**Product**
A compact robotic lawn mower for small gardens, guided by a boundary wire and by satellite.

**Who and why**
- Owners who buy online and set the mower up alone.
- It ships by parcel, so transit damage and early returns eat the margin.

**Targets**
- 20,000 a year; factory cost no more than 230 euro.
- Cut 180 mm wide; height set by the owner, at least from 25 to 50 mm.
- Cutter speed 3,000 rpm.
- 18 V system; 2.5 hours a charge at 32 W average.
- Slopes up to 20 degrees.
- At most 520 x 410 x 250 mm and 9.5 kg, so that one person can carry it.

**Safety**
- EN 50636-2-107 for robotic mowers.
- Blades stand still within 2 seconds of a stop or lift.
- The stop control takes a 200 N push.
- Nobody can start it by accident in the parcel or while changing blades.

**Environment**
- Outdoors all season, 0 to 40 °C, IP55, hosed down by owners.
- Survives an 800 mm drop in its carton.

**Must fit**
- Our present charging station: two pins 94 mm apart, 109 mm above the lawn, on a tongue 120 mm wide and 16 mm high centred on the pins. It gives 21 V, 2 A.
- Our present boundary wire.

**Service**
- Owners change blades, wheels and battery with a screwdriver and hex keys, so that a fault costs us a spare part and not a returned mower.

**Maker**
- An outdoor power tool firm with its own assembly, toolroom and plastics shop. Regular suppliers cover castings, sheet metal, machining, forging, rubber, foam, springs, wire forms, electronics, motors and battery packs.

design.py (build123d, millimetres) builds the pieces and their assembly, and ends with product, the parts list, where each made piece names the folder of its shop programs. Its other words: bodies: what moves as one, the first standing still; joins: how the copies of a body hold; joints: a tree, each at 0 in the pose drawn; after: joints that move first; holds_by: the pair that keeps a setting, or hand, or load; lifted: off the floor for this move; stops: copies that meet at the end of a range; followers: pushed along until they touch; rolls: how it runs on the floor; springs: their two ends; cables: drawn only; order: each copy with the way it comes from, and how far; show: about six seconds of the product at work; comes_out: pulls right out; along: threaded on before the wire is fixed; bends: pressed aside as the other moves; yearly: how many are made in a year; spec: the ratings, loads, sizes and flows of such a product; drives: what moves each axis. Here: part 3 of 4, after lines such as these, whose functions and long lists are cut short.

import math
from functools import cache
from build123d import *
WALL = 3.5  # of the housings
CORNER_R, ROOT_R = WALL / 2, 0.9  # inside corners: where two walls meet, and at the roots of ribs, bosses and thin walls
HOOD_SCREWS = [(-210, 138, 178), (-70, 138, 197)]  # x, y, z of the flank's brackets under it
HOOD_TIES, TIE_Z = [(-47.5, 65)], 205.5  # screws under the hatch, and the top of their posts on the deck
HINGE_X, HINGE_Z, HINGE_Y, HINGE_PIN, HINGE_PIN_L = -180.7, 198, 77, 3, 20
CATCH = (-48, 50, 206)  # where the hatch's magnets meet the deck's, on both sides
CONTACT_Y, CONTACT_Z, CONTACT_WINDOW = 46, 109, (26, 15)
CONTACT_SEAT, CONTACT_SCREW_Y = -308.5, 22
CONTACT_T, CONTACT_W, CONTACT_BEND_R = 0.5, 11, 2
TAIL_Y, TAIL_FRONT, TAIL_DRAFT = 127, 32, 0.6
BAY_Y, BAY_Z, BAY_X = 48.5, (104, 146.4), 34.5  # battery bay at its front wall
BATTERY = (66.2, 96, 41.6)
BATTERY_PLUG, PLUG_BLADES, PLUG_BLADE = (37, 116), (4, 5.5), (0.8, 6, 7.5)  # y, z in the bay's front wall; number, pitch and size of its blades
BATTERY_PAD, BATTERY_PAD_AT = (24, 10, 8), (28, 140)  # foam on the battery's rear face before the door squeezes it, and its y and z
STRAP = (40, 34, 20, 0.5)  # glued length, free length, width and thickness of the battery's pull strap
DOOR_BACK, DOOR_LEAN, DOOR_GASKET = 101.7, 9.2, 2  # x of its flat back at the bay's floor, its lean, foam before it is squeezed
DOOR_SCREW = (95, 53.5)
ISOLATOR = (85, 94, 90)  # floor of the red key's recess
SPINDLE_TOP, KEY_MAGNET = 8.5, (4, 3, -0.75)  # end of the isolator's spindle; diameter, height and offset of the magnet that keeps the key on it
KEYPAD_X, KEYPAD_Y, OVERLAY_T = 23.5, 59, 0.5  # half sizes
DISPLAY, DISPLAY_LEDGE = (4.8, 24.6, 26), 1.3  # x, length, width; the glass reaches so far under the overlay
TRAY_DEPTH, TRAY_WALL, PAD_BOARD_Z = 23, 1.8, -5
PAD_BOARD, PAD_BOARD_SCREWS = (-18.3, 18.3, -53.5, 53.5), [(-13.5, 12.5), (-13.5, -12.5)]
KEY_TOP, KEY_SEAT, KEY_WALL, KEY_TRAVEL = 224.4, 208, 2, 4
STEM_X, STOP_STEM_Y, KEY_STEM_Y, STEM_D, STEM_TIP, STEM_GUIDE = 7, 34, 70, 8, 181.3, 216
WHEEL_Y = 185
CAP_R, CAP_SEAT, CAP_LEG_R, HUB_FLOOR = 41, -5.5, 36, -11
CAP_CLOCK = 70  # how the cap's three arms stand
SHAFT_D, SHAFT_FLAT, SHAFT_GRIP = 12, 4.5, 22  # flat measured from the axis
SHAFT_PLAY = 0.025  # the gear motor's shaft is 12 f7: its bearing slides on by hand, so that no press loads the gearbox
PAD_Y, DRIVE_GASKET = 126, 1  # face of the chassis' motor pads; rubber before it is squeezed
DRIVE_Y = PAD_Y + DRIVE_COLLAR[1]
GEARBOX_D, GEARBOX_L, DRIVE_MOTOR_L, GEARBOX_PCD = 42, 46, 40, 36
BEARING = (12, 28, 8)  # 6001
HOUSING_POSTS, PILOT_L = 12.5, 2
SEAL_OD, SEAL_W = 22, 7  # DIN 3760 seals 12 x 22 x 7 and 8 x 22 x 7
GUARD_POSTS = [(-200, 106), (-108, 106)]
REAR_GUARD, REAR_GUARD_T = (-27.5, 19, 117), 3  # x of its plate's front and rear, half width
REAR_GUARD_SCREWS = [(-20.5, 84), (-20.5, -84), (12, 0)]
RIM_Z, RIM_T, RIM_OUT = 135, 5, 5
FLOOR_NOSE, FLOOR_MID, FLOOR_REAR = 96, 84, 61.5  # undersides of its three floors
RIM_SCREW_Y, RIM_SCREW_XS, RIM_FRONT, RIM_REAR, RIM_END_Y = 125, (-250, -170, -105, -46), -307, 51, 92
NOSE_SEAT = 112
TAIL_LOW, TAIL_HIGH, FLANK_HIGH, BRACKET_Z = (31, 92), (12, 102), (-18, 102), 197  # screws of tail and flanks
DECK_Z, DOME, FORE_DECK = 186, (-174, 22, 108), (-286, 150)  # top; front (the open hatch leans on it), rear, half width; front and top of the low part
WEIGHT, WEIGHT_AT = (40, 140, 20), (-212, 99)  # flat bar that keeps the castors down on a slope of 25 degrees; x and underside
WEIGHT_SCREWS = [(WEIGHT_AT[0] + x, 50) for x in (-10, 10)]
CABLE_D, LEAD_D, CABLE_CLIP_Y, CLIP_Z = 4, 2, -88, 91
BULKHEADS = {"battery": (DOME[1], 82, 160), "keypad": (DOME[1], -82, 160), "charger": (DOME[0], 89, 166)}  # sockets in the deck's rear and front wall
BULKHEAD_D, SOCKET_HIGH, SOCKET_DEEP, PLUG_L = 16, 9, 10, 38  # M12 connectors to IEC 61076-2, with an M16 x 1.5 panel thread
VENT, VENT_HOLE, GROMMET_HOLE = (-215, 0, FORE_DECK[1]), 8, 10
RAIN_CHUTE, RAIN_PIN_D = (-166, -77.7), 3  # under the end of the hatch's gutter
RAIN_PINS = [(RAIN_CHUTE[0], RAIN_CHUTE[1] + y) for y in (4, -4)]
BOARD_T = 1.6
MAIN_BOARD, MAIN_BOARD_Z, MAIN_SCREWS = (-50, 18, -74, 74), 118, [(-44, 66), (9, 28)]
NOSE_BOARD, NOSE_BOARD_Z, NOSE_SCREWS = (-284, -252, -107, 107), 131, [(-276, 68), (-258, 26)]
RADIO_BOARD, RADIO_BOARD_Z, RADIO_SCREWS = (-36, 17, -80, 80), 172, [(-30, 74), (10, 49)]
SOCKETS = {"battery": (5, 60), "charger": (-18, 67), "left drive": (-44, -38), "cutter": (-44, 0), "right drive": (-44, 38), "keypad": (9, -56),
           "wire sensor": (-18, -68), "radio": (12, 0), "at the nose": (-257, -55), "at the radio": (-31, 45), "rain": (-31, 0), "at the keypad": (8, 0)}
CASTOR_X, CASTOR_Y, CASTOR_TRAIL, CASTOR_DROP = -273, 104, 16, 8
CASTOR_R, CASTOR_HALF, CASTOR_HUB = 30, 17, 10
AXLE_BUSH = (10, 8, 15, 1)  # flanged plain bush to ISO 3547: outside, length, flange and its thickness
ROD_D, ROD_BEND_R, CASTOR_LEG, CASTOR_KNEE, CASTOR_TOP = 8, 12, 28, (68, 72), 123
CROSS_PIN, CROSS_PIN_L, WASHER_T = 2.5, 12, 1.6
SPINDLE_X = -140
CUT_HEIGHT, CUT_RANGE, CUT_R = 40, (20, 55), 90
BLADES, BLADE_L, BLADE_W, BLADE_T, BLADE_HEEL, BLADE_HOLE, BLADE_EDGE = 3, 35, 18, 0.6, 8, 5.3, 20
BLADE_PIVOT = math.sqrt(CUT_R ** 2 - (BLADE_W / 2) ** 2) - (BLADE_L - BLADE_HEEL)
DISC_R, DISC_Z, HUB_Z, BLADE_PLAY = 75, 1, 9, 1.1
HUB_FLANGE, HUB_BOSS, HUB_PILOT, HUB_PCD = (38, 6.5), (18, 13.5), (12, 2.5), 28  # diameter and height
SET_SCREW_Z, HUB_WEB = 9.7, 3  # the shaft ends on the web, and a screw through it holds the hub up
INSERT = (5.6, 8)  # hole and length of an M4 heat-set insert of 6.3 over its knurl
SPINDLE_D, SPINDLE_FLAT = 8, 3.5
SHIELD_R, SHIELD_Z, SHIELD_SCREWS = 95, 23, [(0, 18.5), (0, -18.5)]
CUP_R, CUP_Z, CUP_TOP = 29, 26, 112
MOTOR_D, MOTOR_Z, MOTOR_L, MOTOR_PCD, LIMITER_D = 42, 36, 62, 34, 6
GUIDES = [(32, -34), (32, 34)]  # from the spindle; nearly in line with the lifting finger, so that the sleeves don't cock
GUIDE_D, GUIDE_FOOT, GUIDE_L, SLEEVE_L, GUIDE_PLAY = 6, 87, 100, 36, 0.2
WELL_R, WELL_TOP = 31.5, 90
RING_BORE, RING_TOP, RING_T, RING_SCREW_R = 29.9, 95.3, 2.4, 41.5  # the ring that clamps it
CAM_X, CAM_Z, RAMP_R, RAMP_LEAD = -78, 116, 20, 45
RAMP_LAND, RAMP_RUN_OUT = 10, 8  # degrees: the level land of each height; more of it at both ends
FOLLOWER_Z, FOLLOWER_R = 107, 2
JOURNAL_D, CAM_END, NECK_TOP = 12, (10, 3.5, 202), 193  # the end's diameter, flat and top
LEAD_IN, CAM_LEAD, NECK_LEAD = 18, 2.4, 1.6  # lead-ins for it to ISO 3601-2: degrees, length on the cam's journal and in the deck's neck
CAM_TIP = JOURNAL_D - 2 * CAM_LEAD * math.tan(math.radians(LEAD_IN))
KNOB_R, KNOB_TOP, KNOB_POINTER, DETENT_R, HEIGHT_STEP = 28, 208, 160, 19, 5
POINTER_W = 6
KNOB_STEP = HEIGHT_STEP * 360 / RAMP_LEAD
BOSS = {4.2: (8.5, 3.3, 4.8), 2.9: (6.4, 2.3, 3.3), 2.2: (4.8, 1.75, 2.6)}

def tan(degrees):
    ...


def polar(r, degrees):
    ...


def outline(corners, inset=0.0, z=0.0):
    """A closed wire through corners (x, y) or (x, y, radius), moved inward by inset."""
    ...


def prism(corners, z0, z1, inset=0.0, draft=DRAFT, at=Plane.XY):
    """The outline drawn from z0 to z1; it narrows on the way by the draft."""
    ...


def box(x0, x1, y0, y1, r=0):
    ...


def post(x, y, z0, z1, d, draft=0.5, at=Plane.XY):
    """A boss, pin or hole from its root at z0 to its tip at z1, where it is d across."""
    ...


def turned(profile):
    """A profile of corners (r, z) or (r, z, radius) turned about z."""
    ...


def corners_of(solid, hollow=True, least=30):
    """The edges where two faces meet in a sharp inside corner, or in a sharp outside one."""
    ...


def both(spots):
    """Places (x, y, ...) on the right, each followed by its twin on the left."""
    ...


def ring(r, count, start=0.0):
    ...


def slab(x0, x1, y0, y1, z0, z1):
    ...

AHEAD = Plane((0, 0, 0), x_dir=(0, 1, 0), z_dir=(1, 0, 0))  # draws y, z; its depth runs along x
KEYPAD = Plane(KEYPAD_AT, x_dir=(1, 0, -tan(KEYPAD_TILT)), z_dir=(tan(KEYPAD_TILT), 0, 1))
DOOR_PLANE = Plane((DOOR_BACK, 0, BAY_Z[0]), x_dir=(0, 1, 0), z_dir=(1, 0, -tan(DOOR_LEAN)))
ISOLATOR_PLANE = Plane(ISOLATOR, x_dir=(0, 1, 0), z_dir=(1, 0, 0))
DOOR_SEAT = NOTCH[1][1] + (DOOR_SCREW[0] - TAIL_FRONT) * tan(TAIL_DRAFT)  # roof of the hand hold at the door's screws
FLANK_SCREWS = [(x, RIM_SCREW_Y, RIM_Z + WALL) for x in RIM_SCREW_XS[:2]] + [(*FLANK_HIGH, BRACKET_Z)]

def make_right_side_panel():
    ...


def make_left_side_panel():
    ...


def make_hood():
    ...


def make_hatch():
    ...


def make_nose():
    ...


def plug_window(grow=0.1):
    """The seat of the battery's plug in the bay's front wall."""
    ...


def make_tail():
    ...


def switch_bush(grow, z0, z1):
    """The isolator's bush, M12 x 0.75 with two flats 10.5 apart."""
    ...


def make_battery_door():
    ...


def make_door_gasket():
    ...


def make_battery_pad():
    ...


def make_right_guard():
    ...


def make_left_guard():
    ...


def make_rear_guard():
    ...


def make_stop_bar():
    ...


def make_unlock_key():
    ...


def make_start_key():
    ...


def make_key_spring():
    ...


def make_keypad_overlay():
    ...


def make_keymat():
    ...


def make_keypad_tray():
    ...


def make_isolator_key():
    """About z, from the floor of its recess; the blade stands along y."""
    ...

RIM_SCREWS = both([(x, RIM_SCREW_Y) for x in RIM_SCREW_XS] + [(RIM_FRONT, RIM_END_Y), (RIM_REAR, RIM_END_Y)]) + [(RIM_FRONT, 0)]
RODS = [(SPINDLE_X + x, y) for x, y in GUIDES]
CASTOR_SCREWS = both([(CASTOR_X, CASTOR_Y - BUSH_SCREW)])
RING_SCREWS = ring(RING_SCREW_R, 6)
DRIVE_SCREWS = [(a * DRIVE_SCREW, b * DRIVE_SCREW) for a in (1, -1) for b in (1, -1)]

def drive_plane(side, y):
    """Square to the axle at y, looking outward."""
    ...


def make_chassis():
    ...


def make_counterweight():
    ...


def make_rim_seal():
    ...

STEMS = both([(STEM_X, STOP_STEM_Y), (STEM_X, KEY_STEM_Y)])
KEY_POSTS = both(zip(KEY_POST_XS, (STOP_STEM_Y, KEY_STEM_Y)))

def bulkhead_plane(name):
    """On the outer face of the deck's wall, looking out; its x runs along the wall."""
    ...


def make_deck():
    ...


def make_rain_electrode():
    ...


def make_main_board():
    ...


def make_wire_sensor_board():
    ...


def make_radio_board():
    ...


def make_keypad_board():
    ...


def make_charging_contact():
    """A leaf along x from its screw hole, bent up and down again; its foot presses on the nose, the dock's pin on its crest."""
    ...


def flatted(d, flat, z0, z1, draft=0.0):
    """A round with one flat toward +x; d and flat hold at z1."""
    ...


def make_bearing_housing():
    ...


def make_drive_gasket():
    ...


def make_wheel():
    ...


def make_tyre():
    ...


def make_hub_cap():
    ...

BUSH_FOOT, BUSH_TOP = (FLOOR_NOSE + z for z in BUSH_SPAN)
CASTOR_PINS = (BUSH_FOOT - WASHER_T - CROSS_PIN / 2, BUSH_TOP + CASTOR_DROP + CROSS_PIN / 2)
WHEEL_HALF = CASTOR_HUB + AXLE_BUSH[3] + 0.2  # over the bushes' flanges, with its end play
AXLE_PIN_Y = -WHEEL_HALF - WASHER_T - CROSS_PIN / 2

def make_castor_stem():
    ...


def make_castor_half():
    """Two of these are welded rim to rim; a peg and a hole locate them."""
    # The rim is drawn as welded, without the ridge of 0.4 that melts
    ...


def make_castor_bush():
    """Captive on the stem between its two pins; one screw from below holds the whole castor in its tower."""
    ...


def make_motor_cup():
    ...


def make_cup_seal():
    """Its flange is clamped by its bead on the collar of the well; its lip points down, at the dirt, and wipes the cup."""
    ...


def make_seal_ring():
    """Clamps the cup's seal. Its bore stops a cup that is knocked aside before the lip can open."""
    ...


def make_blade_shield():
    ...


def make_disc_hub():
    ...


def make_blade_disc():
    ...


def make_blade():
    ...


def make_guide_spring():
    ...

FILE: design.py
def stairs():
    """All that lies under the ramp: a level land for each cutting height, on which the cup's weight can't turn the cam, and a slope to the next."""
    heights, sections = range(CUT_RANGE[0], CUT_RANGE[1] + 1, HEIGHT_STEP), []
    for height in heights:
        for hand, end in ((-1, heights[0]), (1, heights[-1])):
            turn = (height - CUT_HEIGHT) * 360 / RAMP_LEAD + hand * (RAMP_LAND / 2 + RAMP_RUN_OUT * (height == end))
            top, lean = height + FOLLOWER_Z - FOLLOWER_R, 0.8 * hand * (height == end)  # the lean drafts its two ends
            corners = ((-4, lean, CAM_Z), (5, lean, CAM_Z), (5, 0, top), (-4, 0, top))
            sections.append(Wire.make_polygon([Vector(RAMP_R + r, v, z).rotate(Axis.Z, 180 + turn) for r, v, z in corners]))
    return Solid.make_loft(sections, ruled=True)


def make_height_cam():
    crest, shoulder = CUT_RANGE[1] + FOLLOWER_Z, NECK_TOP + 0.3
    end, flat, top = CAM_END
    with BuildPart() as cam:
        add(turned([(RAMP_R - 1.8, CAM_Z + 1), (RAMP_R + 1.8, CAM_Z + 1), (RAMP_R + 1.3, crest), (RAMP_R - 1.3, crest)]))
        add(stairs(), mode=Mode.INTERSECT)
        add([post(0, 0, CAM_Z, CAM_Z + WALL, 2 * RAMP_R + 4.5, 2), post(0, 0, CAM_Z + 1, DECK_Z - WALL - 0.3, JOURNAL_D + 1.2, 0.75)])
        fillet(corners_of(cam.part).filter_by(lambda edge: math.hypot(*tuple(edge @ 0.5)[:2]) < RAMP_R - 1), 1.2)  # the roots of stem and ramp
        add(turned([(0, DECK_Z - 5), (JOURNAL_D / 2 + (shoulder - DECK_Z + 5) * tan(0.75), DECK_Z - 5), (JOURNAL_D / 2, shoulder, 2),
                    (CAM_TIP / 2, shoulder + CAM_LEAD), (0, shoulder + CAM_LEAD)]))  # the journal, and its lead-in for the seal
        add(flatted(end, flat, NECK_TOP, top, 0.75))
        add([post(0, 0, CAM_Z - 1, DECK_Z + 4.5, 7.7), post(0, 0, top + 1, top - 9.5, BOSS[2.9][1] - 0.1)], mode=Mode.SUBTRACT)
    return cam.part


def knob_body(w):
    """A grip with six flutes."""
    flutes = [(*polar(KNOB_R + 3 if k % 2 else KNOB_R - 3, KNOB_POINTER + 30 * k + 30), 7 if k % 2 else 5) for k in range(12)]
    grip = prism(flutes, NECK_TOP + 0.3 - w, KNOB_TOP - w, w, 1.5)
    return grip.fillet(2 + ROOT_R - w, grip.edges().group_by(Axis.Z)[-1])


def make_height_knob():
    end, flat, top = CAM_END
    low = NECK_TOP + 0.3
    pointer = Plane((0, 0, 0), x_dir=(*polar(1, KNOB_POINTER), 0), z_dir=(0, 0, 1))
    with BuildPart() as knob:
        add([knob_body(0), prism(box(KNOB_R - 3, KNOB_R + 5.5, -POINTER_W / 2, POINTER_W / 2), low, low + 3.5, at=pointer)])
        add(knob_body(2), mode=Mode.SUBTRACT)
        add(turned([(DETENT_R - 1.4, low), (DETENT_R + 1.4, low), (DETENT_R + 1.55, KNOB_TOP - 1), (DETENT_R - 1.55, KNOB_TOP - 1)]))
        add(post(0, 0, KNOB_TOP - 1, low, end + 4.8))
        fillet(corners_of(knob.part).group_by(Axis.Z)[-1], ROOT_R)
        with PolarLocations(0, round(360 / KNOB_STEP)):  # notches for the ball plunger
            add(prism([(-3, low - 1), (3, low - 1), (0, low + 1.15)], DETENT_R - 2, DETENT_R + 2, 0, 0, AHEAD), mode=Mode.SUBTRACT)
        add(post(0, 0, low - 1, low + CAM_LEAD + 0.2, CAM_TIP + 0.2, LEAD_IN), mode=Mode.SUBTRACT)  # clears the cam's lead-in; the land round it keeps the seal in its seat
        add([flatted(end + 0.1, flat + 0.05, low - 1, top, 0.75), post(0, 0, top - 1, KNOB_TOP, BOSS[2.9][2], 0), post(0, 0, KNOB_TOP + 1, top + 2.5, 7, 1)], mode=Mode.SUBTRACT)
    return knob.part



def lathe(*profile):
    with BuildPart() as part:
        with BuildSketch(Plane.XZ):
            add(Face(outline(profile)))
        revolve(axis=Axis.Z)
    return part.part


def tube(bore, d, z0, z1):
    return lathe((bore / 2, z0), (d / 2, z0), (d / 2, z1), (bore / 2, z1))


def pin(d, length, lead):
    return lathe((0, 0), (d / 2 - lead, 0), (d / 2, lead), (d / 2, length - lead), (d / 2 - lead, length), (0, length))


def tapping_screw(d, length):
    r, high = 0.95 * d, 0.83 * d
    with BuildPart() as screw:
        add(lathe((0, -length), (0.1 * d, -length), (d / 2, 0.8 * d - length), (d / 2, 0), (r, 0), (r, 0.58 * high), (0.65 * r, high), (0, high)))
        with Locations((0, 0, high)), PolarLocations(0, 2, angular_range=180):
            Box(d, d / 4, high, mode=Mode.SUBTRACT)
    return screw.part


def socket_screw(d, length, head, key):
    """head: its profile (r, z) from the shank to the rim of its top."""
    high = head[-1][1]
    with BuildPart() as screw:
        add(lathe((0, -length), (0.38 * d, -length), (d / 2, 0.12 * d - length), (d / 2, 0), *head, (0, high)))
        with BuildSketch(Plane.XY.offset(high)):
            RegularPolygon(key / 2, 6, major_radius=False)
        extrude(amount=-0.35 * d, mode=Mode.SUBTRACT)
    return screw.part


def button_screw(d, length):
    return socket_screw(d, length, [(0.95 * d, 0), (0.95 * d, 0.08 * d), (0.8 * d, 0.3 * d), (0.4 * d, 0.55 * d)], 0.6 * d)


def make_case_screw():
    return tapping_screw(4.2, 13)


def make_long_case_screw():
    return tapping_screw(4.2, 16)


def make_weight_screw():
    return tapping_screw(4.2, 32)


def make_key_screw():
    """As DIN 968: a pan head with a collar."""
    with BuildPart() as screw:
        add([tapping_screw(4.2, 13), tube(4, 10, 0, 0.9)])
    return screw.part


def make_small_screw():
    return tapping_screw(2.9, 9.5)


def make_keypad_screw():
    return tapping_screw(2.2, 6.5)


def sealing_screw(length):
    """As ISO 4762 M4. The O-ring in the groove under its head is left undrawn"""
    return socket_screw(4, length, [(3.5, 0), (3.5, 3.6), (3.15, 4)], 3)


def make_gear_motor_screw():
    return sealing_screw(20)


def make_cutter_motor_screw():
    return sealing_screw(16)


def make_wheel_screw():
    return button_screw(5, 12)


def make_disc_screw():
    return button_screw(4, 10)


def make_blade_screw():
    """z = 0 is its shoulder, which seats on the insert."""
    return socket_screw(4, 6, [(2.5, 0), (2.5, BLADE_PLAY), (5, BLADE_PLAY), (5, BLADE_PLAY + 1), (3, BLADE_PLAY + 2.2)], 2.5)


def make_set_screw():
    with BuildPart() as screw:
        add(lathe((0, -5), (1.55, -5), (2, -4.5), (2, 0), (0, 0)))
        with BuildSketch():
            RegularPolygon(1, 6, major_radius=False)
        extrude(amount=-2, mode=Mode.SUBTRACT)
    return screw.part


def make_insert():
    """Drawn at the size of its hole; the knurl has melted its way into the wall"""
    return tube(4, INSERT[0], -INSERT[1], 0)


def make_limiter():
    return tube(4.3, LIMITER_D, 0, MOTOR_Z - CUP_Z)


def make_axle_bush():
    """z = 0 is the back of its flange."""
    d, length, flange, thick = AXLE_BUSH
    bore = ROD_D / 2 + 0.04
    return lathe((bore, thick - length), (d / 2 - 0.3, thick - length), (d / 2, thick - length + 0.8), (d / 2, 0), (flange / 2, 0), (flange / 2, thick), (bore + 0.4, thick), (bore, thick - 0.4))


def make_wheel_washer():
    return tube(5.3, 10, 0, 1)


def make_castor_washer():
    return tube(8.4, 16, 0, WASHER_T)


def make_guide_rod():
    return pin(GUIDE_D, GUIDE_L, 0.6)


def make_hinge_pin():
    return pin(HINGE_PIN, HINGE_PIN_L, 0.3)  # its knurl, 3.2 across, bites in the hatch's inner cheek


def make_magnet():
    return pin(5, 3, 0.15)


def make_isolator_magnet():
    return pin(*KEY_MAGNET[:2], 0.15)


def make_cross_pin():
    with BuildPart() as spring_pin:
        add(pin(CROSS_PIN, CROSS_PIN_L, 0.25))
        add([post(0, 0, -1, CROSS_PIN_L + 1, CROSS_PIN - 1, 0), slab(-0.15, 0.15, -2, 0, -1, CROSS_PIN_L + 1)], mode=Mode.SUBTRACT)
    return spring_pin.part


def make_axle_cap():
    """A dome with a toothed washer that bites on the axle."""
    return lathe((ROD_D / 2 - 0.12, 1.1), (7.4, 0), (8, 0), (8, 2.2), (4.5, 6.3, 6), (0, 6.3), (0, 5.9), (4.3, 5.9, 5.6), (7.6, 2.05), (7.6, 0.3), (ROD_D / 2 - 0.12, 1.4))


def make_bearing_inner_ring():
    return tube(BEARING[0], 17.1, 0, BEARING[2])


def make_bearing_outer_ring():
    return tube(17.7, BEARING[1], 0, BEARING[2])


def shaft_seal(d):
    """DIN 3760 type AS; the side with the dust lip lies on z = 0. The sprung lip faces the weather, so that a jet of water closes it."""
    r, h, w = d / 2, (SEAL_OD - d) / 2, SEAL_W
    case = [(0.93, 0), (1, 0.1), (1, 0.9), (0.93, 1), (0.76, 1), (0.72, 0.95), (0.72, 0.28)]
    lip = [(0.3, 0.28), (0.25, 0.42), (0.3, 0.56), (0.41, 0.66), (0.36, 0.88), (0.3, 0.95), (0.23, 0.95), (0, 0.72), (0.205, 0.28), (0.18, 0.18), (0, 0.06), (0, 0)]
    return lathe(*[(r + a * h, b * w) for a, b in case], *[(r + a * w, b * w) for a, b in lip])


def make_drive_seal():
    return shaft_seal(SHAFT_D - SHAFT_PLAY)


def make_spindle_seal():
    return shaft_seal(SPINDLE_D)


def make_cam_seal():
    with BuildPart() as o_ring:
        Torus(JOURNAL_D / 2 + 1, 1)
    return o_ring.part


def make_grommet():
    """Moulded on the keypad's lead, and pushed in behind the lead's plug; drawn as fitted, its waist squeezed in the hole."""
    r = GROMMET_HOLE / 2
    return lathe((CABLE_D / 2, 1.5, 0.3), (r + 2, 1.5, 0.6), (r + 2, 0), (r, 0), (r, -WALL), (r + 0.7, -WALL), (r - 0.6, -WALL - 2), (CABLE_D / 2, -WALL - 2, 0.3))


def make_bulkhead_socket():
    """z = 0 is the outer face of the wall. The O-ring under its flange and its contacts are left undrawn"""
    r = BULKHEAD_D / 2
    return lathe((0, -SOCKET_DEEP), (r - 0.6, -SOCKET_DEEP), (r, 0.6 - SOCKET_DEEP), (r, 0), (r + 1.8, 0), (r + 1.8, 3), (7.5, 3), (7.5, SOCKET_HIGH), (6, SOCKET_HIGH), (6, 0), (0, 0))


def make_bulkhead_nut():
    with BuildPart() as nut:
        with BuildSketch():
            RegularPolygon(9.5, 6, major_radius=False, rotation=30)
            Circle(BULKHEAD_D / 2, mode=Mode.SUBTRACT)
        extrude(amount=2.8)
    return nut.part


def make_bulkhead_plug():
    """Moulded on its lead; z = 0 is the mouth of the socket."""
    return lathe((0, -8), (5.4, -8), (6, -7.4), (6, 0), (7.5, 0), (7.5, 11), (6.5, 11), (6.5, PLUG_L - 12), (5.5, PLUG_L), (0, PLUG_L))


def make_ring_terminal():
    """Its barrel points along x."""
    with BuildPart() as terminal:
        add([tube(3.2, 5.6, 0, 0.8), slab(2, 6, -1.5, 1.5, 0, 0.8), post(0, 1.9, 5, 14, 3.6, 0, AHEAD)])
    return terminal.part


def make_rain_terminal():
    """Its slit sleeve springs open on the pin."""
    r = RAIN_PIN_D / 2 - 0.04
    with BuildPart() as terminal:
        add(lathe((r, 0), (r + 0.4, 0), (r + 0.4, -6), (1.2, -7), (1.2, -11), (0, -11), (0, -5), (r, -5)))
        add(slab(-0.2, 0.2, -3, 3, -4.8, 1), mode=Mode.SUBTRACT)
    return terminal.part


def make_vent():
    r = VENT_HOLE / 2
    return lathe((0, 3.5), (r + 2.5, 3.5, 1), (r + 2.5, 0), (r, 0), (r, -WALL), (r + 0.4, -WALL), (r - 0.4, -WALL - 2), (r - 1, -WALL - 2), (r - 1, 1.5), (0, 1.5))


SHAFT_END = WHEEL_Y + HUB_FLOOR - WALL - DRIVE_Y


def make_gear_motor_case():
    """Its face is z = 0; planetary gearbox, brushless motor and Hall cap lie behind it."""
    r, end = GEARBOX_D / 2, -GEARBOX_L - DRIVE_MOTOR_L
    with BuildPart() as case:
        add(lathe((0, end), (r - 0.5, end, 2), (r - 0.5, -GEARBOX_L), (r, -GEARBOX_L), (r, -0.5), (r - 0.5, 0), (BEARING[1] / 2 - 0.05, 0), (BEARING[1] / 2 - 0.05, PILOT_L),
                  (10, PILOT_L), (10, 0), (SHAFT_D / 2 + 0.05, 0), (SHAFT_D / 2 + 0.05, -20), (0, -20)))
        add([post(x, y, 0, -10, 4, 0) for x, y in ring(GEARBOX_PCD / 2, 4)], mode=Mode.SUBTRACT)
    return case.part


def make_gear_motor_output():
    r = (SHAFT_D - SHAFT_PLAY) / 2
    with BuildPart() as shaft:
        add(lathe((0, -19.9), (r, -19.9), (r, SHAFT_END - 1), (r - 0.9, SHAFT_END), (2.5, SHAFT_END), (2.5, SHAFT_END - 12), (0, SHAFT_END - 12)))
        add(slab(SHAFT_FLAT, SHAFT_D, -SHAFT_D, SHAFT_D, SHAFT_END - SHAFT_GRIP - 0.5, SHAFT_END), mode=Mode.SUBTRACT)
    return shaft.part


def make_cutter_motor_case():
    """Its face is z = 0; the shaft comes out toward -z."""
    r = MOTOR_D / 2
    with BuildPart() as case:
        add(lathe((SPINDLE_D / 2 + 0.05, -2), (8, -2), (8, 0), (r, 0, 0.5), (r, MOTOR_L, 2), (0, MOTOR_L), (0, MOTOR_L - 4), (12.3, MOTOR_L - 4), (12.3, 12), (SPINDLE_D / 2 + 0.05, 12)))
        add([post(x, y, 0, 9, 4, 0) for x, y in ring(MOTOR_PCD / 2, 4, 45)], mode=Mode.SUBTRACT)
    return case.part


SPINDLE_END = HUB_Z - HUB_PILOT[1] + HUB_WEB - MOTOR_Z


def make_cutter_motor_rotor():
    r, end = SPINDLE_D / 2 - 0.01, SPINDLE_END
    with BuildPart() as rotor:
        add(lathe((0, end + 10), (2, end + 10), (2, end), (r - 0.7, end), (r, end + 1.5), (r, 12.1), (12, 12.1), (12, MOTOR_L - 4.1), (0, MOTOR_L - 4.1)))
        add(slab(SPINDLE_FLAT, r + 1, -r, r, end, HUB_Z + HUB_BOSS[1] - MOTOR_Z), mode=Mode.SUBTRACT)
    return rotor.part


def make_plunger_body():
    """As GN 614, size 5: a smooth sleeve with a collar."""
    return lathe((0, -6), (2.1, -6), (2.5, -5.6), (2.5, -0.9), (2.8, -0.9), (2.8, 0), (1.9, 0), (1.9, -0.2), (2.05, -0.2), (2.05, -5.5), (0, -5.5))


def make_plunger_ball():
    with BuildPart() as ball, Locations((0, 0, -1)):
        Sphere(2)
    return ball.part


def make_isolator_body():
    """z = 0 is the outer face of the wall that holds it."""
    with BuildPart() as body:
        add([lathe((0, -26), (11, -26, 1.5), (11, -WALL, 0.5), (0, -WALL)), switch_bush(0, -WALL, 2.6)])
        add(post(0, 0, -10, 4, 6.1, 0), mode=Mode.SUBTRACT)
    return body.part


def make_isolator_spindle():
    with BuildPart() as spindle:
        add(lathe((0, -9.9), (3, -9.9), (3, SPINDLE_TOP - 0.5), (2.5, SPINDLE_TOP), (0, SPINDLE_TOP)))
        add(slab(1.5, 4, -4, 4, 2.8, 9), mode=Mode.SUBTRACT)
    return spindle.part


def make_isolator_nut():
    with BuildPart() as nut:
        with BuildSketch():
            RegularPolygon(7, 6, major_radius=False)
            Circle(6, mode=Mode.SUBTRACT)
        extrude(amount=2)
    return nut.part


def plug_blades(spare=0.0):
    """Plus, minus, charge and thermistor."""
    (y, z), (count, pitch), (thick, wide, long) = BATTERY_PLUG, PLUG_BLADES, PLUG_BLADE
    levels = [z + (k - (count - 1) / 2) * pitch for k in range(count)]
    return [slab(BAY_X - 1, BAY_X + long + spare, y - wide / 2 - spare, y + wide / 2 + spare, at - thick / 2, at + thick / 2) for at in levels]


def make_battery_plug():
    """Potted into the bay's front wall; the battery slides onto its blades."""
    y, z = BATTERY_PLUG
    with BuildPart() as plug:
        add([prism(box(y - 7, y + 7, z - 13, z + 13, 2), TAIL_FRONT, TAIL_FRONT - 5, at=AHEAD), plug_window(0), *plug_blades()])
    return plug.part


def make_battery():
    long, wide, high = BATTERY
    with BuildPart() as pack:
        with Locations((BAY_X, 0, BAY_Z[0])):
            Box(long, wide, high, align=(Align.MIN, Align.CENTER, Align.MIN))
        fillet(pack.edges().filter_by(Axis.X), 2)
        fillet(pack.faces().sort_by(Axis.X)[0].edges(), 1)
        add(plug_blades(0.5), mode=Mode.SUBTRACT)
    return pack.part


def make_pull_strap():
    """Glued on the battery's top; its free end hangs down behind the door. Its origin is the battery's upper rear edge."""
    glued, free, wide, thick = STRAP
    with BuildPart() as strap:
        with BuildSketch(Plane.XZ):
            Polygon((-glued, 0), (0, 0), (0, -free), (thick, -free), (thick, thick), (-glued, thick), align=None)
        extrude(amount=wide / 2, both=True)
    return strap.part


def make_display():
    _, long, wide = DISPLAY
    with BuildPart() as glass:
        with BuildSketch():
            RectangleRounded(long - 0.4, wide - 0.4, 1.8)
        extrude(amount=OVERLAY_T - PAD_BOARD_Z)
        with BuildSketch():
            RectangleRounded(long + 2 * DISPLAY_LEDGE, wide + 2 * DISPLAY_LEDGE, 2 + DISPLAY_LEDGE)
        extrude(amount=-PAD_BOARD_Z)
    return glass.part


# ---------------------------------------------------------------- assembly

SIDES = (-1, 1)  # left, right
DOWN = Rot(180, 0, 0)
CUTTER = Pos(SPINDLE_X, 0, CUT_HEIGHT)
FACES = [drive_plane(side, DRIVE_Y).location for side in SIDES]
TYRES = [drive_plane(side, WHEEL_Y).location for side in SIDES]
HUBS = [place * Rot(0, 0, CAP_CLOCK) for place in TYRES]
STEM_PLACES = [Pos(CASTOR_X, side * CASTOR_Y, 0) for side in SIDES]
AXLES = [place * Pos(CASTOR_TRAIL, 0, CASTOR_R) * Rot(-90, 0, 0) for place in STEM_PLACES]
PIVOTS = [CUTTER * Rot(0, 0, 360 * k / BLADES) * Pos(BLADE_PIVOT, 0, 0) for k in range(BLADES)]
CONTACTS = [Plane((CONTACT_SEAT + CONTACT_T, side * CONTACT_SCREW_Y, CONTACT_Z), x_dir=(0, side, 0), z_dir=(-1, 0, 0)).location for side in SIDES]
SHARED = both([spot[:2] for spot in FLANK_SCREWS[:2]])  # rim screws that hold a side panel too
PLAIN = [spot for spot in RIM_SCREWS if spot not in SHARED]
PORTS = {name: bulkhead_plane(name).location for name in BULKHEADS}
TERMINALS = [Plane(place.position, x_dir=(0, 0, 1), z_dir=(1, 0, 0)).location for place in CONTACTS]
PLUNGER = Pos(CAM_X + DETENT_R, 0, NECK_TOP)

if __name__ == "__main__":
    case_screw, small_screw, magnet = make_case_screw(), make_small_screw(), make_magnet()
    assembly = Compound(children=[
        Pos() * make_chassis(),  # Chassis
        Pos() * make_rim_seal(),  # Rim seal
        Pos() * make_deck(),  # Deck
        *[Pos(x, y, RIM_Z + WALL) * case_screw for x, y in PLAIN],  # Rim screw
        Pos(WEIGHT_AT[0], 0, WEIGHT_AT[1]) * make_counterweight(),  # Counterweight
        *[Pos(x, y, WEIGHT_AT[1] + WEIGHT[2]) * make_weight_screw() for x, y in both(WEIGHT_SCREWS)],  # Weight screw
        PORTS["battery"] * make_bulkhead_socket(),  # Power socket
        PORTS["keypad"] * make_bulkhead_socket(),  # Keypad socket
        PORTS["charger"] * make_bulkhead_socket(),  # Charge socket
        *[place * Pos(0, 0, -WALL) * DOWN * make_bulkhead_nut() for place in PORTS.values()],  # Socket nut
        PORTS["battery"] * Pos(0, 0, SOCKET_HIGH) * make_bulkhead_plug(),  # Power plug
        PORTS["keypad"] * Pos(0, 0, SOCKET_HIGH) * make_bulkhead_plug(),  # Keypad plug
        PORTS["charger"] * Pos(0, 0, SOCKET_HIGH) * make_bulkhead_plug(),  # Charge plug
        Pos(*VENT) * make_vent(),  # Vent
        *[Pos(x, y, DECK_Z) * make_rain_electrode() for x, y in RAIN_PINS],  # Rain electrode
        *[Pos(x, y, DECK_Z - 7) * make_rain_terminal() for x, y in RAIN_PINS],  # Rain terminal
        Pos(0, 0, MAIN_BOARD_Z) * make_main_board(),  # Main board
        Pos(0, 0, NOSE_BOARD_Z) * make_wire_sensor_board(),  # Wire sensor board
        *[Pos(x, y, z + BOARD_T) * small_screw for spots, z in ((MAIN_SCREWS, MAIN_BOARD_Z), (NOSE_SCREWS, NOSE_BOARD_Z)) for x, y in both(spots)],  # Board screw
        Pos(0, 0, RADIO_BOARD_Z) * make_radio_board(),  # Radio board

        *[Pos(x, y, RADIO_BOARD_Z) * DOWN * small_screw for x, y in both(RADIO_SCREWS)],  # Radio board screw

        *[place * make_gear_motor_case() for place in FACES],  # Gear motor case
        *[place * Rot(0, 0, CAP_CLOCK) * make_gear_motor_output() for place in FACES],  # Gear motor output
        *[place * make_bearing_housing() for place in FACES],  # Bearing housing
        *[place * Pos(0, 0, PILOT_L) * make_bearing_outer_ring() for place in FACES],  # Bearing outer ring
        *[place * Pos(0, 0, PILOT_L) * make_bearing_inner_ring() for place in FACES],  # Bearing inner ring
        *[place * Pos(0, 0, PILOT_L + BEARING[2] + 2) * make_drive_seal() for place in FACES],  # Drive seal
        *[place * Pos(x, y, HOUSING_POSTS) * make_gear_motor_screw() for place in FACES for x, y in ring(GEARBOX_PCD / 2, 4)],  # Gear motor screw
        *[drive_plane(side, PAD_Y).location * make_drive_gasket() for side in SIDES],  # Drive gasket
        *[place * Pos(x, y, WALL) * case_screw for place in FACES for x, y in DRIVE_SCREWS],  # Drive screw
        *[place * make_wheel() for place in HUBS],  # Wheel
        *[place * make_tyre() for place in TYRES],  # Tyre
        *[place * Pos(0, 0, HUB_FLOOR) * make_wheel_washer() for place in HUBS],  # Wheel washer
        *[place * Pos(0, 0, HUB_FLOOR + 1) * make_wheel_screw() for place in HUBS],  # Wheel screw, thread lock
        *[place * make_hub_cap() for place in HUBS],  # Hub cap

        *[place * Pos(0, 0, FLOOR_NOSE) * Rot(0, 0, -90 * side) * make_castor_bush() for place, side in zip(STEM_PLACES, SIDES)],  # Castor bush
        *[Pos(x, y, FLOOR_NOSE - WALL) * DOWN * case_screw for x, y in CASTOR_SCREWS[::-1]],  # Castor screw
        *[place * make_castor_stem() for place in STEM_PLACES],  # Castor stem
        *[place * Pos(0, -CROSS_PIN_L / 2, z) * Rot(-90, 0, 0) * make_cross_pin() for z in CASTOR_PINS for place in STEM_PLACES],  # Cross pin
        *[place * Pos(-CROSS_PIN_L / 2, 0, AXLE_PIN_Y) * Rot(0, 90, 0) * make_cross_pin() for place in AXLES],  # Cross pin
        *[place * Pos(0, 0, BUSH_FOOT - WASHER_T) * make_castor_washer() for place in STEM_PLACES],  # Thrust washer
        *[place * Pos(0, 0, CASTOR_TOP) * magnet for place in STEM_PLACES],  # Lift magnet
        *[place * Pos(0, 0, -WHEEL_HALF - WASHER_T) * make_castor_washer() for place in AXLES],  # Axle washer
        *[place * Rot(0, turn, 0) * make_castor_half() for place in AXLES for turn in (0, 180)],  # Castor half
        *[place * Rot(0, turn, 0) * Pos(0, 0, CASTOR_HUB) * make_axle_bush() for place in AXLES for turn in (0, 180)],  # Axle bush
        *[place * Pos(0, 0, WHEEL_HALF) * make_axle_cap() for place in AXLES],  # Axle cap

        *[Pos(x, y, GUIDE_FOOT) * make_guide_rod() for x, y in RODS],  # Guide rod
        *[CUTTER * Pos(x, y, CUP_TOP) * make_guide_spring() for x, y in GUIDES],  # Guide spring
        Pos(SPINDLE_X, 0, WELL_TOP) * make_cup_seal(),  # Cup seal
        Pos(SPINDLE_X, 0, 0) * make_seal_ring(),  # Seal ring
        *[Pos(SPINDLE_X + x, y, RING_TOP + RING_T) * small_screw for x, y in RING_SCREWS],  # Ring screw
        CUTTER * make_motor_cup(),  # Motor cup
        CUTTER * Pos(0, 0, CUP_Z + 0.3 + SEAL_W) * DOWN * make_spindle_seal(),  # Spindle seal
        *[CUTTER * Pos(x, y, CUP_Z) * make_limiter() for x, y in ring(MOTOR_PCD / 2, 4, 45)],  # Limiter
        CUTTER * Pos(0, 0, MOTOR_Z) * make_cutter_motor_case(),  # Cutter motor case
        CUTTER * Pos(0, 0, MOTOR_Z) * make_cutter_motor_rotor(),  # Cutter motor rotor
        CUTTER * make_blade_shield(),  # Blade shield
        *[CUTTER * Pos(x, y, SHIELD_Z) * DOWN * small_screw for x, y in SHIELD_SCREWS],  # Shield screw
        *[CUTTER * Pos(x, y, CUP_Z) * DOWN * make_cutter_motor_screw() for x, y in ring(MOTOR_PCD / 2, 4, 45)],  # Cutter motor screw
        CUTTER * Pos(0, 0, HUB_Z) * make_disc_hub(),  # Disc hub
        CUTTER * Pos(0, 0, HUB_Z - HUB_PILOT[1]) * DOWN * make_disc_screw(),  # Hub screw, thread lock
        CUTTER * Pos(SPINDLE_FLAT + 5, 0, HUB_Z + SET_SCREW_Z) * Rot(0, 90, 0) * make_set_screw(),  # Set screw, thread lock
        CUTTER * make_blade_disc(),  # Blade disc
        *[CUTTER * Pos(x, y, HUB_Z - WALL) * DOWN * make_disc_screw() for x, y in ring(HUB_PCD / 2, 3, 60)],  # Disc screw, thread lock
        *[place * Pos(0, 0, DISC_Z) * DOWN * make_insert() for place in PIVOTS],  # Insert
        *[place * make_blade() for place in PIVOTS],  # Blade
        *[place * Pos(0, 0, DISC_Z) * DOWN * make_blade_screw() for place in PIVOTS],  # Blade screw, thread lock

        Pos(CAM_X, 0, 0) * make_height_cam(),  # Height cam
        Pos(CAM_X, 0, NECK_TOP - 1.4) * make_cam_seal(),  # Cam seal
        Pos(CAM_X, 0, 0) * make_height_knob(),  # Height knob
        Pos(CAM_X, 0, CAM_END[2] + 2.5) * small_screw,  # Knob screw
        PLUNGER * make_plunger_body(),  # Plunger body
        PLUNGER * make_plunger_ball(),  # Plunger ball

        Pos() * make_nose(),  # Nose
        *[place * make_charging_contact() for place in CONTACTS],  # Charging contact
        *[place * make_ring_terminal() for place in TERMINALS],  # Ring terminal
        *[place * Pos(0, 0, 0.8) * small_screw for place in TERMINALS],  # Contact screw
        *[Pos(RIM_FRONT, side * RIM_END_Y, NOSE_SEAT - WALL) * DOWN * case_screw for side in SIDES],  # Nose screw
        Pos() * make_tail(),  # Tail
        *[Pos(x, y, FLOOR_REAR - WALL) * DOWN * case_screw for x, y in both([TAIL_LOW])],  # Tail screw
        *[Pos(x, y, BRACKET_Z + WALL) * case_screw for x, y in both([TAIL_HIGH, FLANK_HIGH])],  # Bracket screw
        KEYPAD.location * make_keypad_tray(),  # Keypad tray
        KEYPAD.location * Pos(*SOCKETS["at the keypad"], -TRAY_DEPTH) * DOWN * make_grommet(),  # Grommet
        KEYPAD.location * Pos(0, 0, PAD_BOARD_Z - BOARD_T) * make_keypad_board(),  # Keypad board
        *[KEYPAD.location * Pos(x, y, PAD_BOARD_Z) * make_keypad_screw() for x, y in PAD_BOARD_SCREWS],  # Keypad screw
        KEYPAD.location * Pos(DISPLAY[0], 0, PAD_BOARD_Z) * make_display(),  # Display
        KEYPAD.location * make_keymat(),  # Keymat
        KEYPAD.location * make_keypad_overlay(),  # Keypad overlay
        ISOLATOR_PLANE.location * make_isolator_body(),  # Isolator body
        ISOLATOR_PLANE.location * make_isolator_spindle(),  # Isolator spindle
        ISOLATOR_PLANE.location * make_isolator_nut(),  # Isolator nut
        ISOLATOR_PLANE.location * make_isolator_key(),  # Isolator key
        ISOLATOR_PLANE.location * Pos(KEY_MAGNET[2], 0, SPINDLE_TOP) * make_isolator_magnet(),  # Isolator magnet
        Pos() * make_battery_plug(),  # Battery plug
        Pos() * make_battery(),  # Battery
        Pos(BAY_X + BATTERY[0], 0, BAY_Z[0] + BATTERY[2]) * make_pull_strap(),  # Pull strap
        *[AHEAD.location * Pos(side * BATTERY_PAD_AT[0], BATTERY_PAD_AT[1], BAY_X + BATTERY[0]) * make_battery_pad() for side in SIDES],  # Battery pad
        DOOR_PLANE.offset(-DOOR_GASKET).location * make_door_gasket(),  # Door gasket
        Pos() * make_battery_door(),  # Battery door
        *[Pos(x, y, DOOR_SEAT - 2.6) * DOWN * small_screw for x, y in both([DOOR_SCREW])],  # Door screw

        Pos() * make_left_side_panel(),  # Left side panel
        Pos() * make_right_side_panel(),  # Right side panel
        *[Pos(x, y, RIM_Z + 2 * WALL) * make_long_case_screw() for x, y in SHARED],  # Side panel screw
        Pos() * make_left_guard(),  # Left guard
        Pos() * make_right_guard(),  # Right guard
        *[Pos(x, y, FLOOR_MID - WALL) * DOWN * case_screw for x, y in both(GUARD_POSTS)],  # Guard screw
        Pos() * make_rear_guard(),  # Rear guard
        *[Pos(x, y, FLOOR_REAR - REAR_GUARD_T) * DOWN * case_screw for x, y in REAR_GUARD_SCREWS],  # Rear guard screw
        *[Pos(x, y, DECK_Z) * make_key_spring() for x, y in STEMS],  # Key spring
        Pos() * make_stop_bar(),  # Stop bar
        Pos() * make_unlock_key(),  # Unlock key
        Pos() * make_start_key(),  # Start key
        *[Pos(x, y, STEM_TIP) * magnet for x, y in STEMS],  # Key magnet
        *[Pos(x, y, KEY_SEAT) * make_key_screw() for x, y in KEY_POSTS],  # Key screw
        Pos() * make_hood(),  # Hood
        *[Pos(x, y, z - WALL) * DOWN * case_screw for x, y, z in both(HOOD_SCREWS)],  # Hood screw
        *[Pos(x, y, TIE_Z + WALL) * case_screw for x, y in both(HOOD_TIES)],  # Tie screw
        Pos() * make_hatch(),  # Hatch
        *[Pos(HINGE_X, side * (HINGE_Y + 7.5), HINGE_Z) * Rot(90 * side, 0, 0) * make_hinge_pin() for side in SIDES],  # Hinge pin
        *[Pos(x, y, z + rise) * magnet for rise in (-3.2, 0.2) for x, y, z in both([CATCH])],  # Catch magnet
    ])


# ---------------------------------------------------------------- the product

GREY, DARK, BLACK, WHITE, RED = "#47494e plastic", "#33363b plastic", "#24272b plastic", "#ecebe8 plastic", "#d6161d plastic"
UP, BELOW, BEHIND, AHEAD_OF = [0, 0, 1], [0, 0, -1], [1, 0, 0], [-1, 0, 0]
GEAR_MOTOR = "brushless planetary gear motor 42 mm, 18 V, 96:1, 40 rpm, 2 N m, Hall encoder, stainless shaft"
CUTTER_MOTOR = "brushless motor 42 mm, 18 V, 50 W, 3000 rpm, 0.15 N m, Hall encoder, stainless shaft"
ISOLATOR_SWITCH = "sealed rotary isolator switch, 2 poles, 24 V 15 A, bush M12"
CONNECTORS = {"Power": "T-coded, 4 poles, 12 A", "Keypad": "A-coded, 5 poles", "Charge": "A-coded, 3 poles, 4 A"}
PLUNGER_UNIT = "smooth ball plunger with collar, GN 614 size 5, stainless steel, 3 to 6.5 N"
KEYS = {"stop bar": ("Stop bar-1", (1, 2)), "unlock key": ("Unlock key-1", (3,)), "start key": ("Start key-1", (4,))}  # with the numbers of their stems
HANDS = list(enumerate(("left", "right"), 1))


def made(name, material, finish, **more):
    return name, {"folder": name.lower().replace(" ", "_"), "material": material, "finish": finish, **more}


def bought(names, what, **more):
    return [(name, {"bought": what, **more}) for name in names.split("; ")]


def tapped(d, pitch, spots, z0, z1, male=False):
    return [{"male": male, "d": d, "pitch": pitch, "from": [x, y, z0], "to": [x, y, z1]} for x, y in spots]


def copies(name, first, last=None):
    return [f"{name}-{k}" for k in (range(first, last + 1) if last else range(1, first + 1))]


def put(names, way, travel):
    return {"put": [names] if isinstance(names, str) else names, "from": list(way), "travel": travel}


def where(place, z=0.0):
    return list((place * Pos(0, 0, z)).position)


def lead(d, finish, leaves, arrives, *spots, starts_on="frame"):
    """A cable through spots, with its directions at both ends."""
    through = [["frame", where(spot) if isinstance(spot, Location) else list(spot)] for spot in spots]
    return {"d": d, "finish": finish, "through": [[starts_on, through[0][1], list(leaves)], *through[1:-1], [*through[-1], list(arrives)]]}


def port(name, z):
    """A point on the axis of a bulkhead socket."""
    return where(PORTS[name], z)


def facing(name, way=1):
    return list(bulkhead_plane(name).z_dir * way)


def drive_steps(k, side):
    """The housing is pressed over the bearing on the bench, with a mandrel under the outer ring. The two then slide onto the motor's shaft,
    whose seat is wetted with retaining compound that cures once the screws are tight; the seal comes last, over a sleeve."""
    out = [0, side, 0]
    return [{"group": f"bearing {k}", "steps": [{"put": [f"Bearing outer ring-{k}", f"Bearing inner ring-{k}"]}, put(f"Bearing housing-{k}", out, 20)]},
            {"group": f"drive {k}", "steps": [
                {"put": [f"Gear motor case-{k}", f"Gear motor output-{k}"]}, put(f"@bearing {k}", out, 50), put(copies("Gear motor screw", 4 * k - 3, 4 * k), out, 25), put(f"Drive seal-{k}", out, 40)]},
            put(f"Drive gasket-{k}", out, 10), put(f"@drive {k}", out, 95), put(copies("Drive screw", 4 * k - 3, 4 * k), out, 20)]


def castor_steps(k):
    return [{"group": f"castor wheel {k}", "steps": [
                {"put": [f"Castor half-{2 * k}"]}, put(f"Castor half-{2 * k - 1}", [0, 1, 0], 10),
                put(f"Axle bush-{2 * k - 1}", [0, 1, 0], 20), put(f"Axle bush-{2 * k}", [0, -1, 0], 20)]},
            {"group": f"castor {k}", "steps": [
                {"put": [f"Castor stem-{k}"]}, put(f"Cross pin-{k + 4}", BEHIND, 20), put(f"Axle washer-{k}", [0, 1, 0], 35), put(f"@castor wheel {k}", [0, 1, 0], 40),
                put(f"Axle cap-{k}", [0, 1, 0], 10), put(f"Cross pin-{k}", [0, 1, 0], 20), put(f"Thrust washer-{k}", UP, 40), put(f"Castor bush-{k}", UP, 40),
                put(f"Cross pin-{k + 2}", [0, 1, 0], 20), put(f"Lift magnet-{k}", UP, 10)]},
            put(f"@castor {k}", BELOW, 70), put(f"Castor screw-{k}", BELOW, 15)]


def socket_steps():
    return [step for k, (name, kind) in enumerate(zip(BULKHEADS, CONNECTORS), 1)
            for step in (put(f"{kind} socket-1", facing(name), 15), put(f"Socket nut-{k}", facing(name, -1), 12))]


def wheel_steps(k, side):
    out = [0, side, 0]
    return [{"group": f"wheel {k}", "steps": [{"put": [f"Wheel-{k}"]}, {"put": [f"Tyre-{k}"], "in_place": "poured"}]},  # the tyre is injected over the wheel in a second mould
            put(f"@wheel {k}", out, 60), put(f"Wheel washer-{k}", out, 15), put(f"Wheel screw, thread lock-{k}", out, 25), put(f"Hub cap-{k}", out, 20)]


ON_MAIN = MAIN_BOARD_Z + BOARD_T + 7  # where a plug's wires leave it
ON_RADIO = RADIO_BOARD_Z + BOARD_T + 2
MOTOR_END = DRIVE_Y - GEARBOX_L - DRIVE_MOTOR_L
ISOLATOR_BACK = ISOLATOR[0] - 26
KEYPAD_UP = list(KEYPAD.z_dir)
PLUG_END = SOCKET_HIGH + PLUG_L

product = {
    "name": "GPS robotic lawn mower",
    "yearly": 20000,
    "pieces": dict([
        made("Chassis", "PP-GF30", BLACK), made("Deck", "PC-ABS", BLACK), made("Hood", "ASA", GREY), made("Hatch", "ASA", GREY), made("Nose", "ASA", DARK),
        made("Tail", "ASA", DARK), made("Battery door", "ASA", DARK), made("Left side panel", "ASA", WHITE), made("Right side panel", "ASA", WHITE),
        made("Left guard", "PP-GF30", BLACK), made("Right guard", "PP-GF30", BLACK), made("Rear guard", "PP-GF30", BLACK),
        made("Counterweight", "mild steel S235", "zinc steel"), made("Seal ring", "acetal (POM)", WHITE), made("Stop bar", "ASA", RED), made("Unlock key", "ASA", DARK), made("Start key", "ASA", DARK),
        made("Isolator key", "ASA", RED), made("Keypad tray", "ASA", BLACK), made("Keymat", "TPE", "#c9cacc plastic"), made("Keypad overlay", "PET", "#111214 plastic"),
        made("Door gasket", "foam", "black rubber"), made("Battery pad", "foam", "black rubber"), made("Drive gasket", "rubber EPDM", "black rubber"),
        made("Bearing housing", "PA6-GF30", BLACK), made("Wheel", "PP-GF30", BLACK), made("Tyre", "TPE", "#24272b rubber"), made("Hub cap", "ASA", BLACK),
        made("Castor stem", "stainless steel 304", "stainless steel"), made("Castor half", "ASA", BLACK), made("Castor bush", "acetal (POM)", WHITE),
        made("Motor cup", "PP-GF30", BLACK), made("Cup seal", "rubber NBR", "black rubber"), made("Blade shield", "PP-GF30", BLACK),
        made("Disc hub", "aluminium 6061-T6", "aluminium", threads=[
            *tapped(4, 0.7, ring(HUB_PCD / 2, 3, 60), 0, HUB_FLANGE[1]), {"male": False, "d": 4, "pitch": 0.7, "from": [HUB_BOSS[0] / 2, 0, SET_SCREW_Z], "to": [SPINDLE_D / 2, 0, SET_SCREW_Z]}]),
        made("Blade disc", "PA6-GF30", BLACK), made("Blade", "stainless steel 420", "stainless steel"), made("Height cam", "acetal (POM)", WHITE), made("Height knob", "ASA", RED),
        made("Guide spring", "stainless steel 304", "stainless steel"), made("Key spring", "stainless steel 304", "stainless steel"),
        made("Charging contact", "phosphor bronze", "nickel", flexible=True), made("Rain electrode", "stainless steel 304", "stainless steel"),
        made("Main board", "FR4", "green"), made("Wire sensor board", "FR4", "green"), made("Radio board", "FR4", "green"), made("Keypad board", "FR4", "green"),
        *bought("Rim screw; Drive screw; Nose screw; Tail screw; Bracket screw; Guard screw; Rear guard screw; Hood screw; Tie screw; Castor screw", "TAPPING 4.2x13", finish="stainless steel"),
        *bought("Side panel screw", "TAPPING 4.2x16", finish="stainless steel"), *bought("Keypad screw", "TAPPING 2.2x6.5"),
        *bought("Weight screw", "TAPPING 4.2x32", finish="stainless steel"),
        *bought("Key screw", "collar tapping screw DIN 968 ST4.2 x 13", material="stainless steel", finish="stainless steel", grams=2.2, threads=tapped(4.2, -1.4, [(0, 0)], 0, -13, True)),
        *bought("Board screw; Radio board screw; Knob screw; Contact screw; Door screw; Shield screw; Ring screw", "TAPPING 2.9x9.5", finish="stainless steel"),
        *(piece for name, length, grams in (("Gear motor screw", 20, 2.6), ("Cutter motor screw", 16, 2.2)) for piece in bought(
            name, f"self-sealing socket screw M4 x {length} with O-ring and locking patch", material="stainless steel", finish="stainless steel", grams=grams, threads=tapped(4, 0.7, [(0, 0)], 0, -length, True))),
        *bought("Wheel screw, thread lock", "ISO7380 M5x12", finish="stainless steel"),
        *bought("Disc screw, thread lock; Hub screw, thread lock", "ISO7380 M4x10", finish="stainless steel"), *bought("Set screw, thread lock", "ISO4026 M4x5", finish="stainless steel"),
        *bought("Blade screw, thread lock", "mower blade shoulder screw M4, shoulder 5 x 1.1", material="stainless steel", finish="stainless steel", grams=1.8, threads=tapped(4, 0.7, [(0, 0)], 0, -6, True)),
        *bought("Insert", "knurled heat-set insert M4 x 8, 6.3 across, for a 5.6 hole", material="brass", finish="brass", grams=1, threads=tapped(4, 0.7, [(0, 0)], 0, -INSERT[1])),
        *bought("Limiter", "compression limiter for M4, 6 x 4.3 x 10", material="stainless steel", finish="stainless steel", grams=1.1),
        *bought("Axle bush", "flanged plain bush ISO 3547 8 x 10 x 8, self-lubricating polymer", material="acetal (POM)", finish="#d9d2a8 plastic", grams=0.45),
        *bought("Wheel washer", "ISO7089 M5", finish="stainless steel"), *bought("Thrust washer; Axle washer", "ISO7089 M8", finish="stainless steel"),
        *bought("Guide rod", "ISO2338 6x100"), *bought("Lift magnet; Key magnet; Catch magnet", "MAGNET 5x3"), *bought("Isolator magnet", "MAGNET 4x3"),
        *bought("Bearing inner ring; Bearing outer ring", "BEARING 6001"), *bought("Cam seal", "ORING 12x2"),
        *bought("Hinge pin", "knurled pin 3 x 20 for plastics, stainless steel", material="stainless steel", finish="stainless steel", grams=1.1),
        *bought("Cross pin", "slotted spring pin ISO 8752 2.5 x 12, stainless steel", material="stainless steel", finish="stainless steel", grams=0.28, flexible=True),
        *bought("Axle cap", "push-on axle cap 8 mm, domed, stainless steel", material="stainless steel", finish="stainless steel", grams=1.5, flexible=True),
        *bought("Drive seal", "rotary shaft seal 12 x 22 x 7, type AS, nbr, stainless spring, greased", material="rubber", finish="black rubber", grams=4.1),
        *bought("Spindle seal", "rotary shaft seal 8 x 22 x 7, type AS, nbr, stainless spring, greased", material="rubber", finish="black rubber", grams=5.1),
        *bought("Rim seal", "closed-cell silicone sponge cord 3.5 mm, joined to a ring", material="foam", finish="#c8553d rubber", grams=4.5),
        *bought("Grommet", "rubber sealing grommet for a 10 mm hole, moulded on a 4 mm lead", material="rubber", finish="black rubber", grams=0.7),
        *(piece for kind, poles in CONNECTORS.items() for piece in (
            *bought(f"{kind} socket", f"M12 panel socket, {poles}, IP67, with lead", material="brass", finish="nickel", grams=18,
                    threads=tapped(BULKHEAD_D, 1.5, [(0, 0)], 0, -SOCKET_DEEP, True) + tapped(12, 1, [(0, 0)], SOCKET_HIGH, 0)),
            *bought(f"{kind} plug", f"M12 plug, {poles}, IP67, moulded on its lead", material="TPU", finish=BLACK, grams=14, threads=tapped(12, 1, [(0, 0)], 0, -8, True)))),
        *bought("Socket nut", "lock nut of an M12 panel socket, M16x1.5, 19 across flats", material="brass", finish="nickel", grams=2.6, threads=tapped(BULKHEAD_D, 1.5, [(0, 0)], 0, 2.8)),
        *bought("Ring terminal", "crimp ring terminal for a 3 mm screw, tinned copper", material="copper", finish="nickel", grams=0.6),
        *bought("Rain terminal", "slit crimp socket for a 3 mm pin, tinned brass", material="brass", finish="nickel", grams=0.5, flexible=True),
        *bought("Vent", "snap-in membrane vent for an 8 mm hole, IP67", material="PP", finish=BLACK, grams=0.5),
        *bought("Gear motor case", GEAR_MOTOR, material="steel", finish="steel", grams=600, threads=tapped(4, 0.7, ring(GEARBOX_PCD / 2, 4), 0, -10)),
        *bought("Gear motor output", GEAR_MOTOR, material="stainless steel", finish="stainless steel", grams=55, threads=tapped(5, 0.8, [(0, 0)], SHAFT_END, SHAFT_END - 12)),
        *bought("Cutter motor case", CUTTER_MOTOR, material="steel", finish="blackened steel", grams=310, threads=tapped(4, 0.7, ring(MOTOR_PCD / 2, 4, 45), 0, 9)),
        *bought("Cutter motor rotor", CUTTER_MOTOR, material="stainless steel", finish="stainless steel", grams=150, threads=tapped(4, 0.7, [(0, 0)], SPINDLE_END, SPINDLE_END + 10)),
        *bought("Plunger body", PLUNGER_UNIT, material="stainless steel", finish="stainless steel", grams=0.4),
        *bought("Plunger ball", PLUNGER_UNIT, material="hardened steel", finish="hardened steel", grams=0.26),
        *bought("Isolator body", ISOLATOR_SWITCH, material="PA6", finish=BLACK, grams=22, threads=tapped(12, 0.75, [(0, 0)], -WALL, 2.6, True)),
        *bought("Isolator spindle", ISOLATOR_SWITCH, material="stainless steel 430", finish="stainless steel", grams=4),
        *bought("Isolator nut", "thin panel nut M12x0.75, hexagon 14, 2 thick, brass", material="brass", finish="nickel", grams=1, threads=tapped(12, 0.75, [(0, 0)], 0, 2)),
        *bought("Battery", "lithium-ion battery pack 18 V 5 Ah, 5S1P 21700, with protection board and thermistor", material="ABS", finish="#2a5caa plastic", grams=430),
        *bought("Pull strap", "self-adhesive pull strap, polyester webbing 20 x 0.5", material="fabric", finish="red fabric", grams=0.8),
        *bought("Battery plug", "blade plug for a battery pack, 4 poles, 15 A, panel mounted", material="PA6", finish=BLACK, grams=4),
        *bought("Display", "LCD module 26 x 26, I2C, 3.3 V 0.05 W, with backlight", material="glass", finish="#c4c7c6 plastic", grams=6)]),
    "bodies": {
        "frame": ["Chassis-1"],
        **{f"{hand} wheel": [f"{name}-{k}" for name in ("Gear motor output", "Bearing inner ring", "Wheel", "Tyre", "Wheel washer", "Wheel screw, thread lock", "Hub cap")] for k, hand in HANDS},
        **{f"{hand} castor": [f"{name}-{k}" for name in ("Castor stem", "Cross pin", "Thrust washer", "Lift magnet", "Axle washer", "Axle cap")] + [f"Cross pin-{k + 2}", f"Cross pin-{k + 4}"] for k, hand in HANDS},
        **{f"{hand} castor wheel": copies("Castor half", 2 * k - 1, 2 * k) + copies("Axle bush", 2 * k - 1, 2 * k) for k, hand in HANDS},
        "carrier": ["Motor cup-1", "Spindle seal-1", "Cutter motor case-1", "Blade shield-1", *copies("Limiter", 4), *copies("Cutter motor screw", 4), *copies("Shield screw", 2)],
        "spindle": ["Cutter motor rotor-1", "Disc hub-1", "Hub screw, thread lock-1", "Set screw, thread lock-1", "Blade disc-1", *copies("Disc screw, thread lock", 3), *copies("Insert", BLADES), *copies("Blade screw, thread lock", BLADES)],
        **{f"blade {k}": [f"Blade-{k}"] for k in range(1, BLADES + 1)},
        "knob": ["Height cam-1", "Height knob-1", "Knob screw-1"],
        "detent": ["Plunger ball-1"],
        "hatch": ["Hatch-1", *copies("Catch magnet", 3, 4), *copies("Hinge pin", 2)],
        "isolator": ["Isolator spindle-1"],
        "isolator key": ["Isolator key-1", "Isolator magnet-1"],
        **{key: [cap, *(f"Key magnet-{k}" for k in stems)] for key, (cap, stems) in KEYS.items()}},
    # Shaft seals, bushes and spring pins grip by their own oversize, and are drawn at their nominal sizes
    # The wheel bearings' inner rings are bonded to the stainless shafts with activator and a medium-strength retaining compound (Loctite 641), which a puller can part.
    "joins": [
        *([name, "Chassis-1", "press"] for name in copies("Guide rod", 2)), *([name, "Motor cup-1", "press"] for name in copies("Limiter", 4)),
        *([name, "Deck-1", "glue"] for name in copies("Rain electrode", 2) + copies("Catch magnet", 2) + ["Plunger body-1"]), ["Vent-1", "Deck-1", "snap"],
        *([f"{a}-{k}", f"{b}-{k}", how] for k, _ in HANDS for a, b, how in (
            ("Bearing outer ring", "Bearing housing", "press"), ("Bearing inner ring", "Gear motor output", "glue"), ("Drive seal", "Bearing housing", "press"), ("Tyre", "Wheel", "overmould"),
            ("Hub cap", "Wheel", "snap"), ("Cross pin", "Castor stem", "press"), ("Lift magnet", "Castor stem", "glue"), ("Axle cap", "Castor stem", "press"),
            ("Rain terminal", "Rain electrode", "press"))),
        *([f"Axle bush-{k}", f"Castor half-{k}", "press"] for k in range(1, 5)),
        *([f"Cross pin-{k + more}", f"Castor stem-{k}", "press"] for k, _ in HANDS for more in (2, 4)), *([f"Castor half-{2 * k - 1}", f"Castor half-{2 * k}", "weld"] for k, _ in HANDS),
        ["Spindle seal-1", "Motor cup-1", "press"], *([name, "Blade disc-1", "press"] for name in copies("Insert", BLADES)),  # the knurled inserts are pressed in hot
        *([f"Key magnet-{k}", cap, "glue"] for cap, stems in KEYS.values() for k in stems),
        *([name, "Hatch-1", "press"] for name in copies("Hinge pin", 2)), *([name, "Hatch-1", "glue"] for name in copies("Catch magnet", 3, 4)), ["Isolator magnet-1", "Isolator key-1", "glue"],
        ["Keypad tray-1", "Tail-1", "glue"], *(["Keypad overlay-1", name, "glue"] for name in ("Keypad tray-1", "Keymat-1", "Display-1")), ["Display-1", "Keypad board-1", "solder"],
        ["Battery plug-1", "Tail-1", "glue"], *([name, "Battery-1", "glue"] for name in ("Pull strap-1", *copies("Battery pad", 2))), ["Door gasket-1", "Battery door-1", "glue"]],
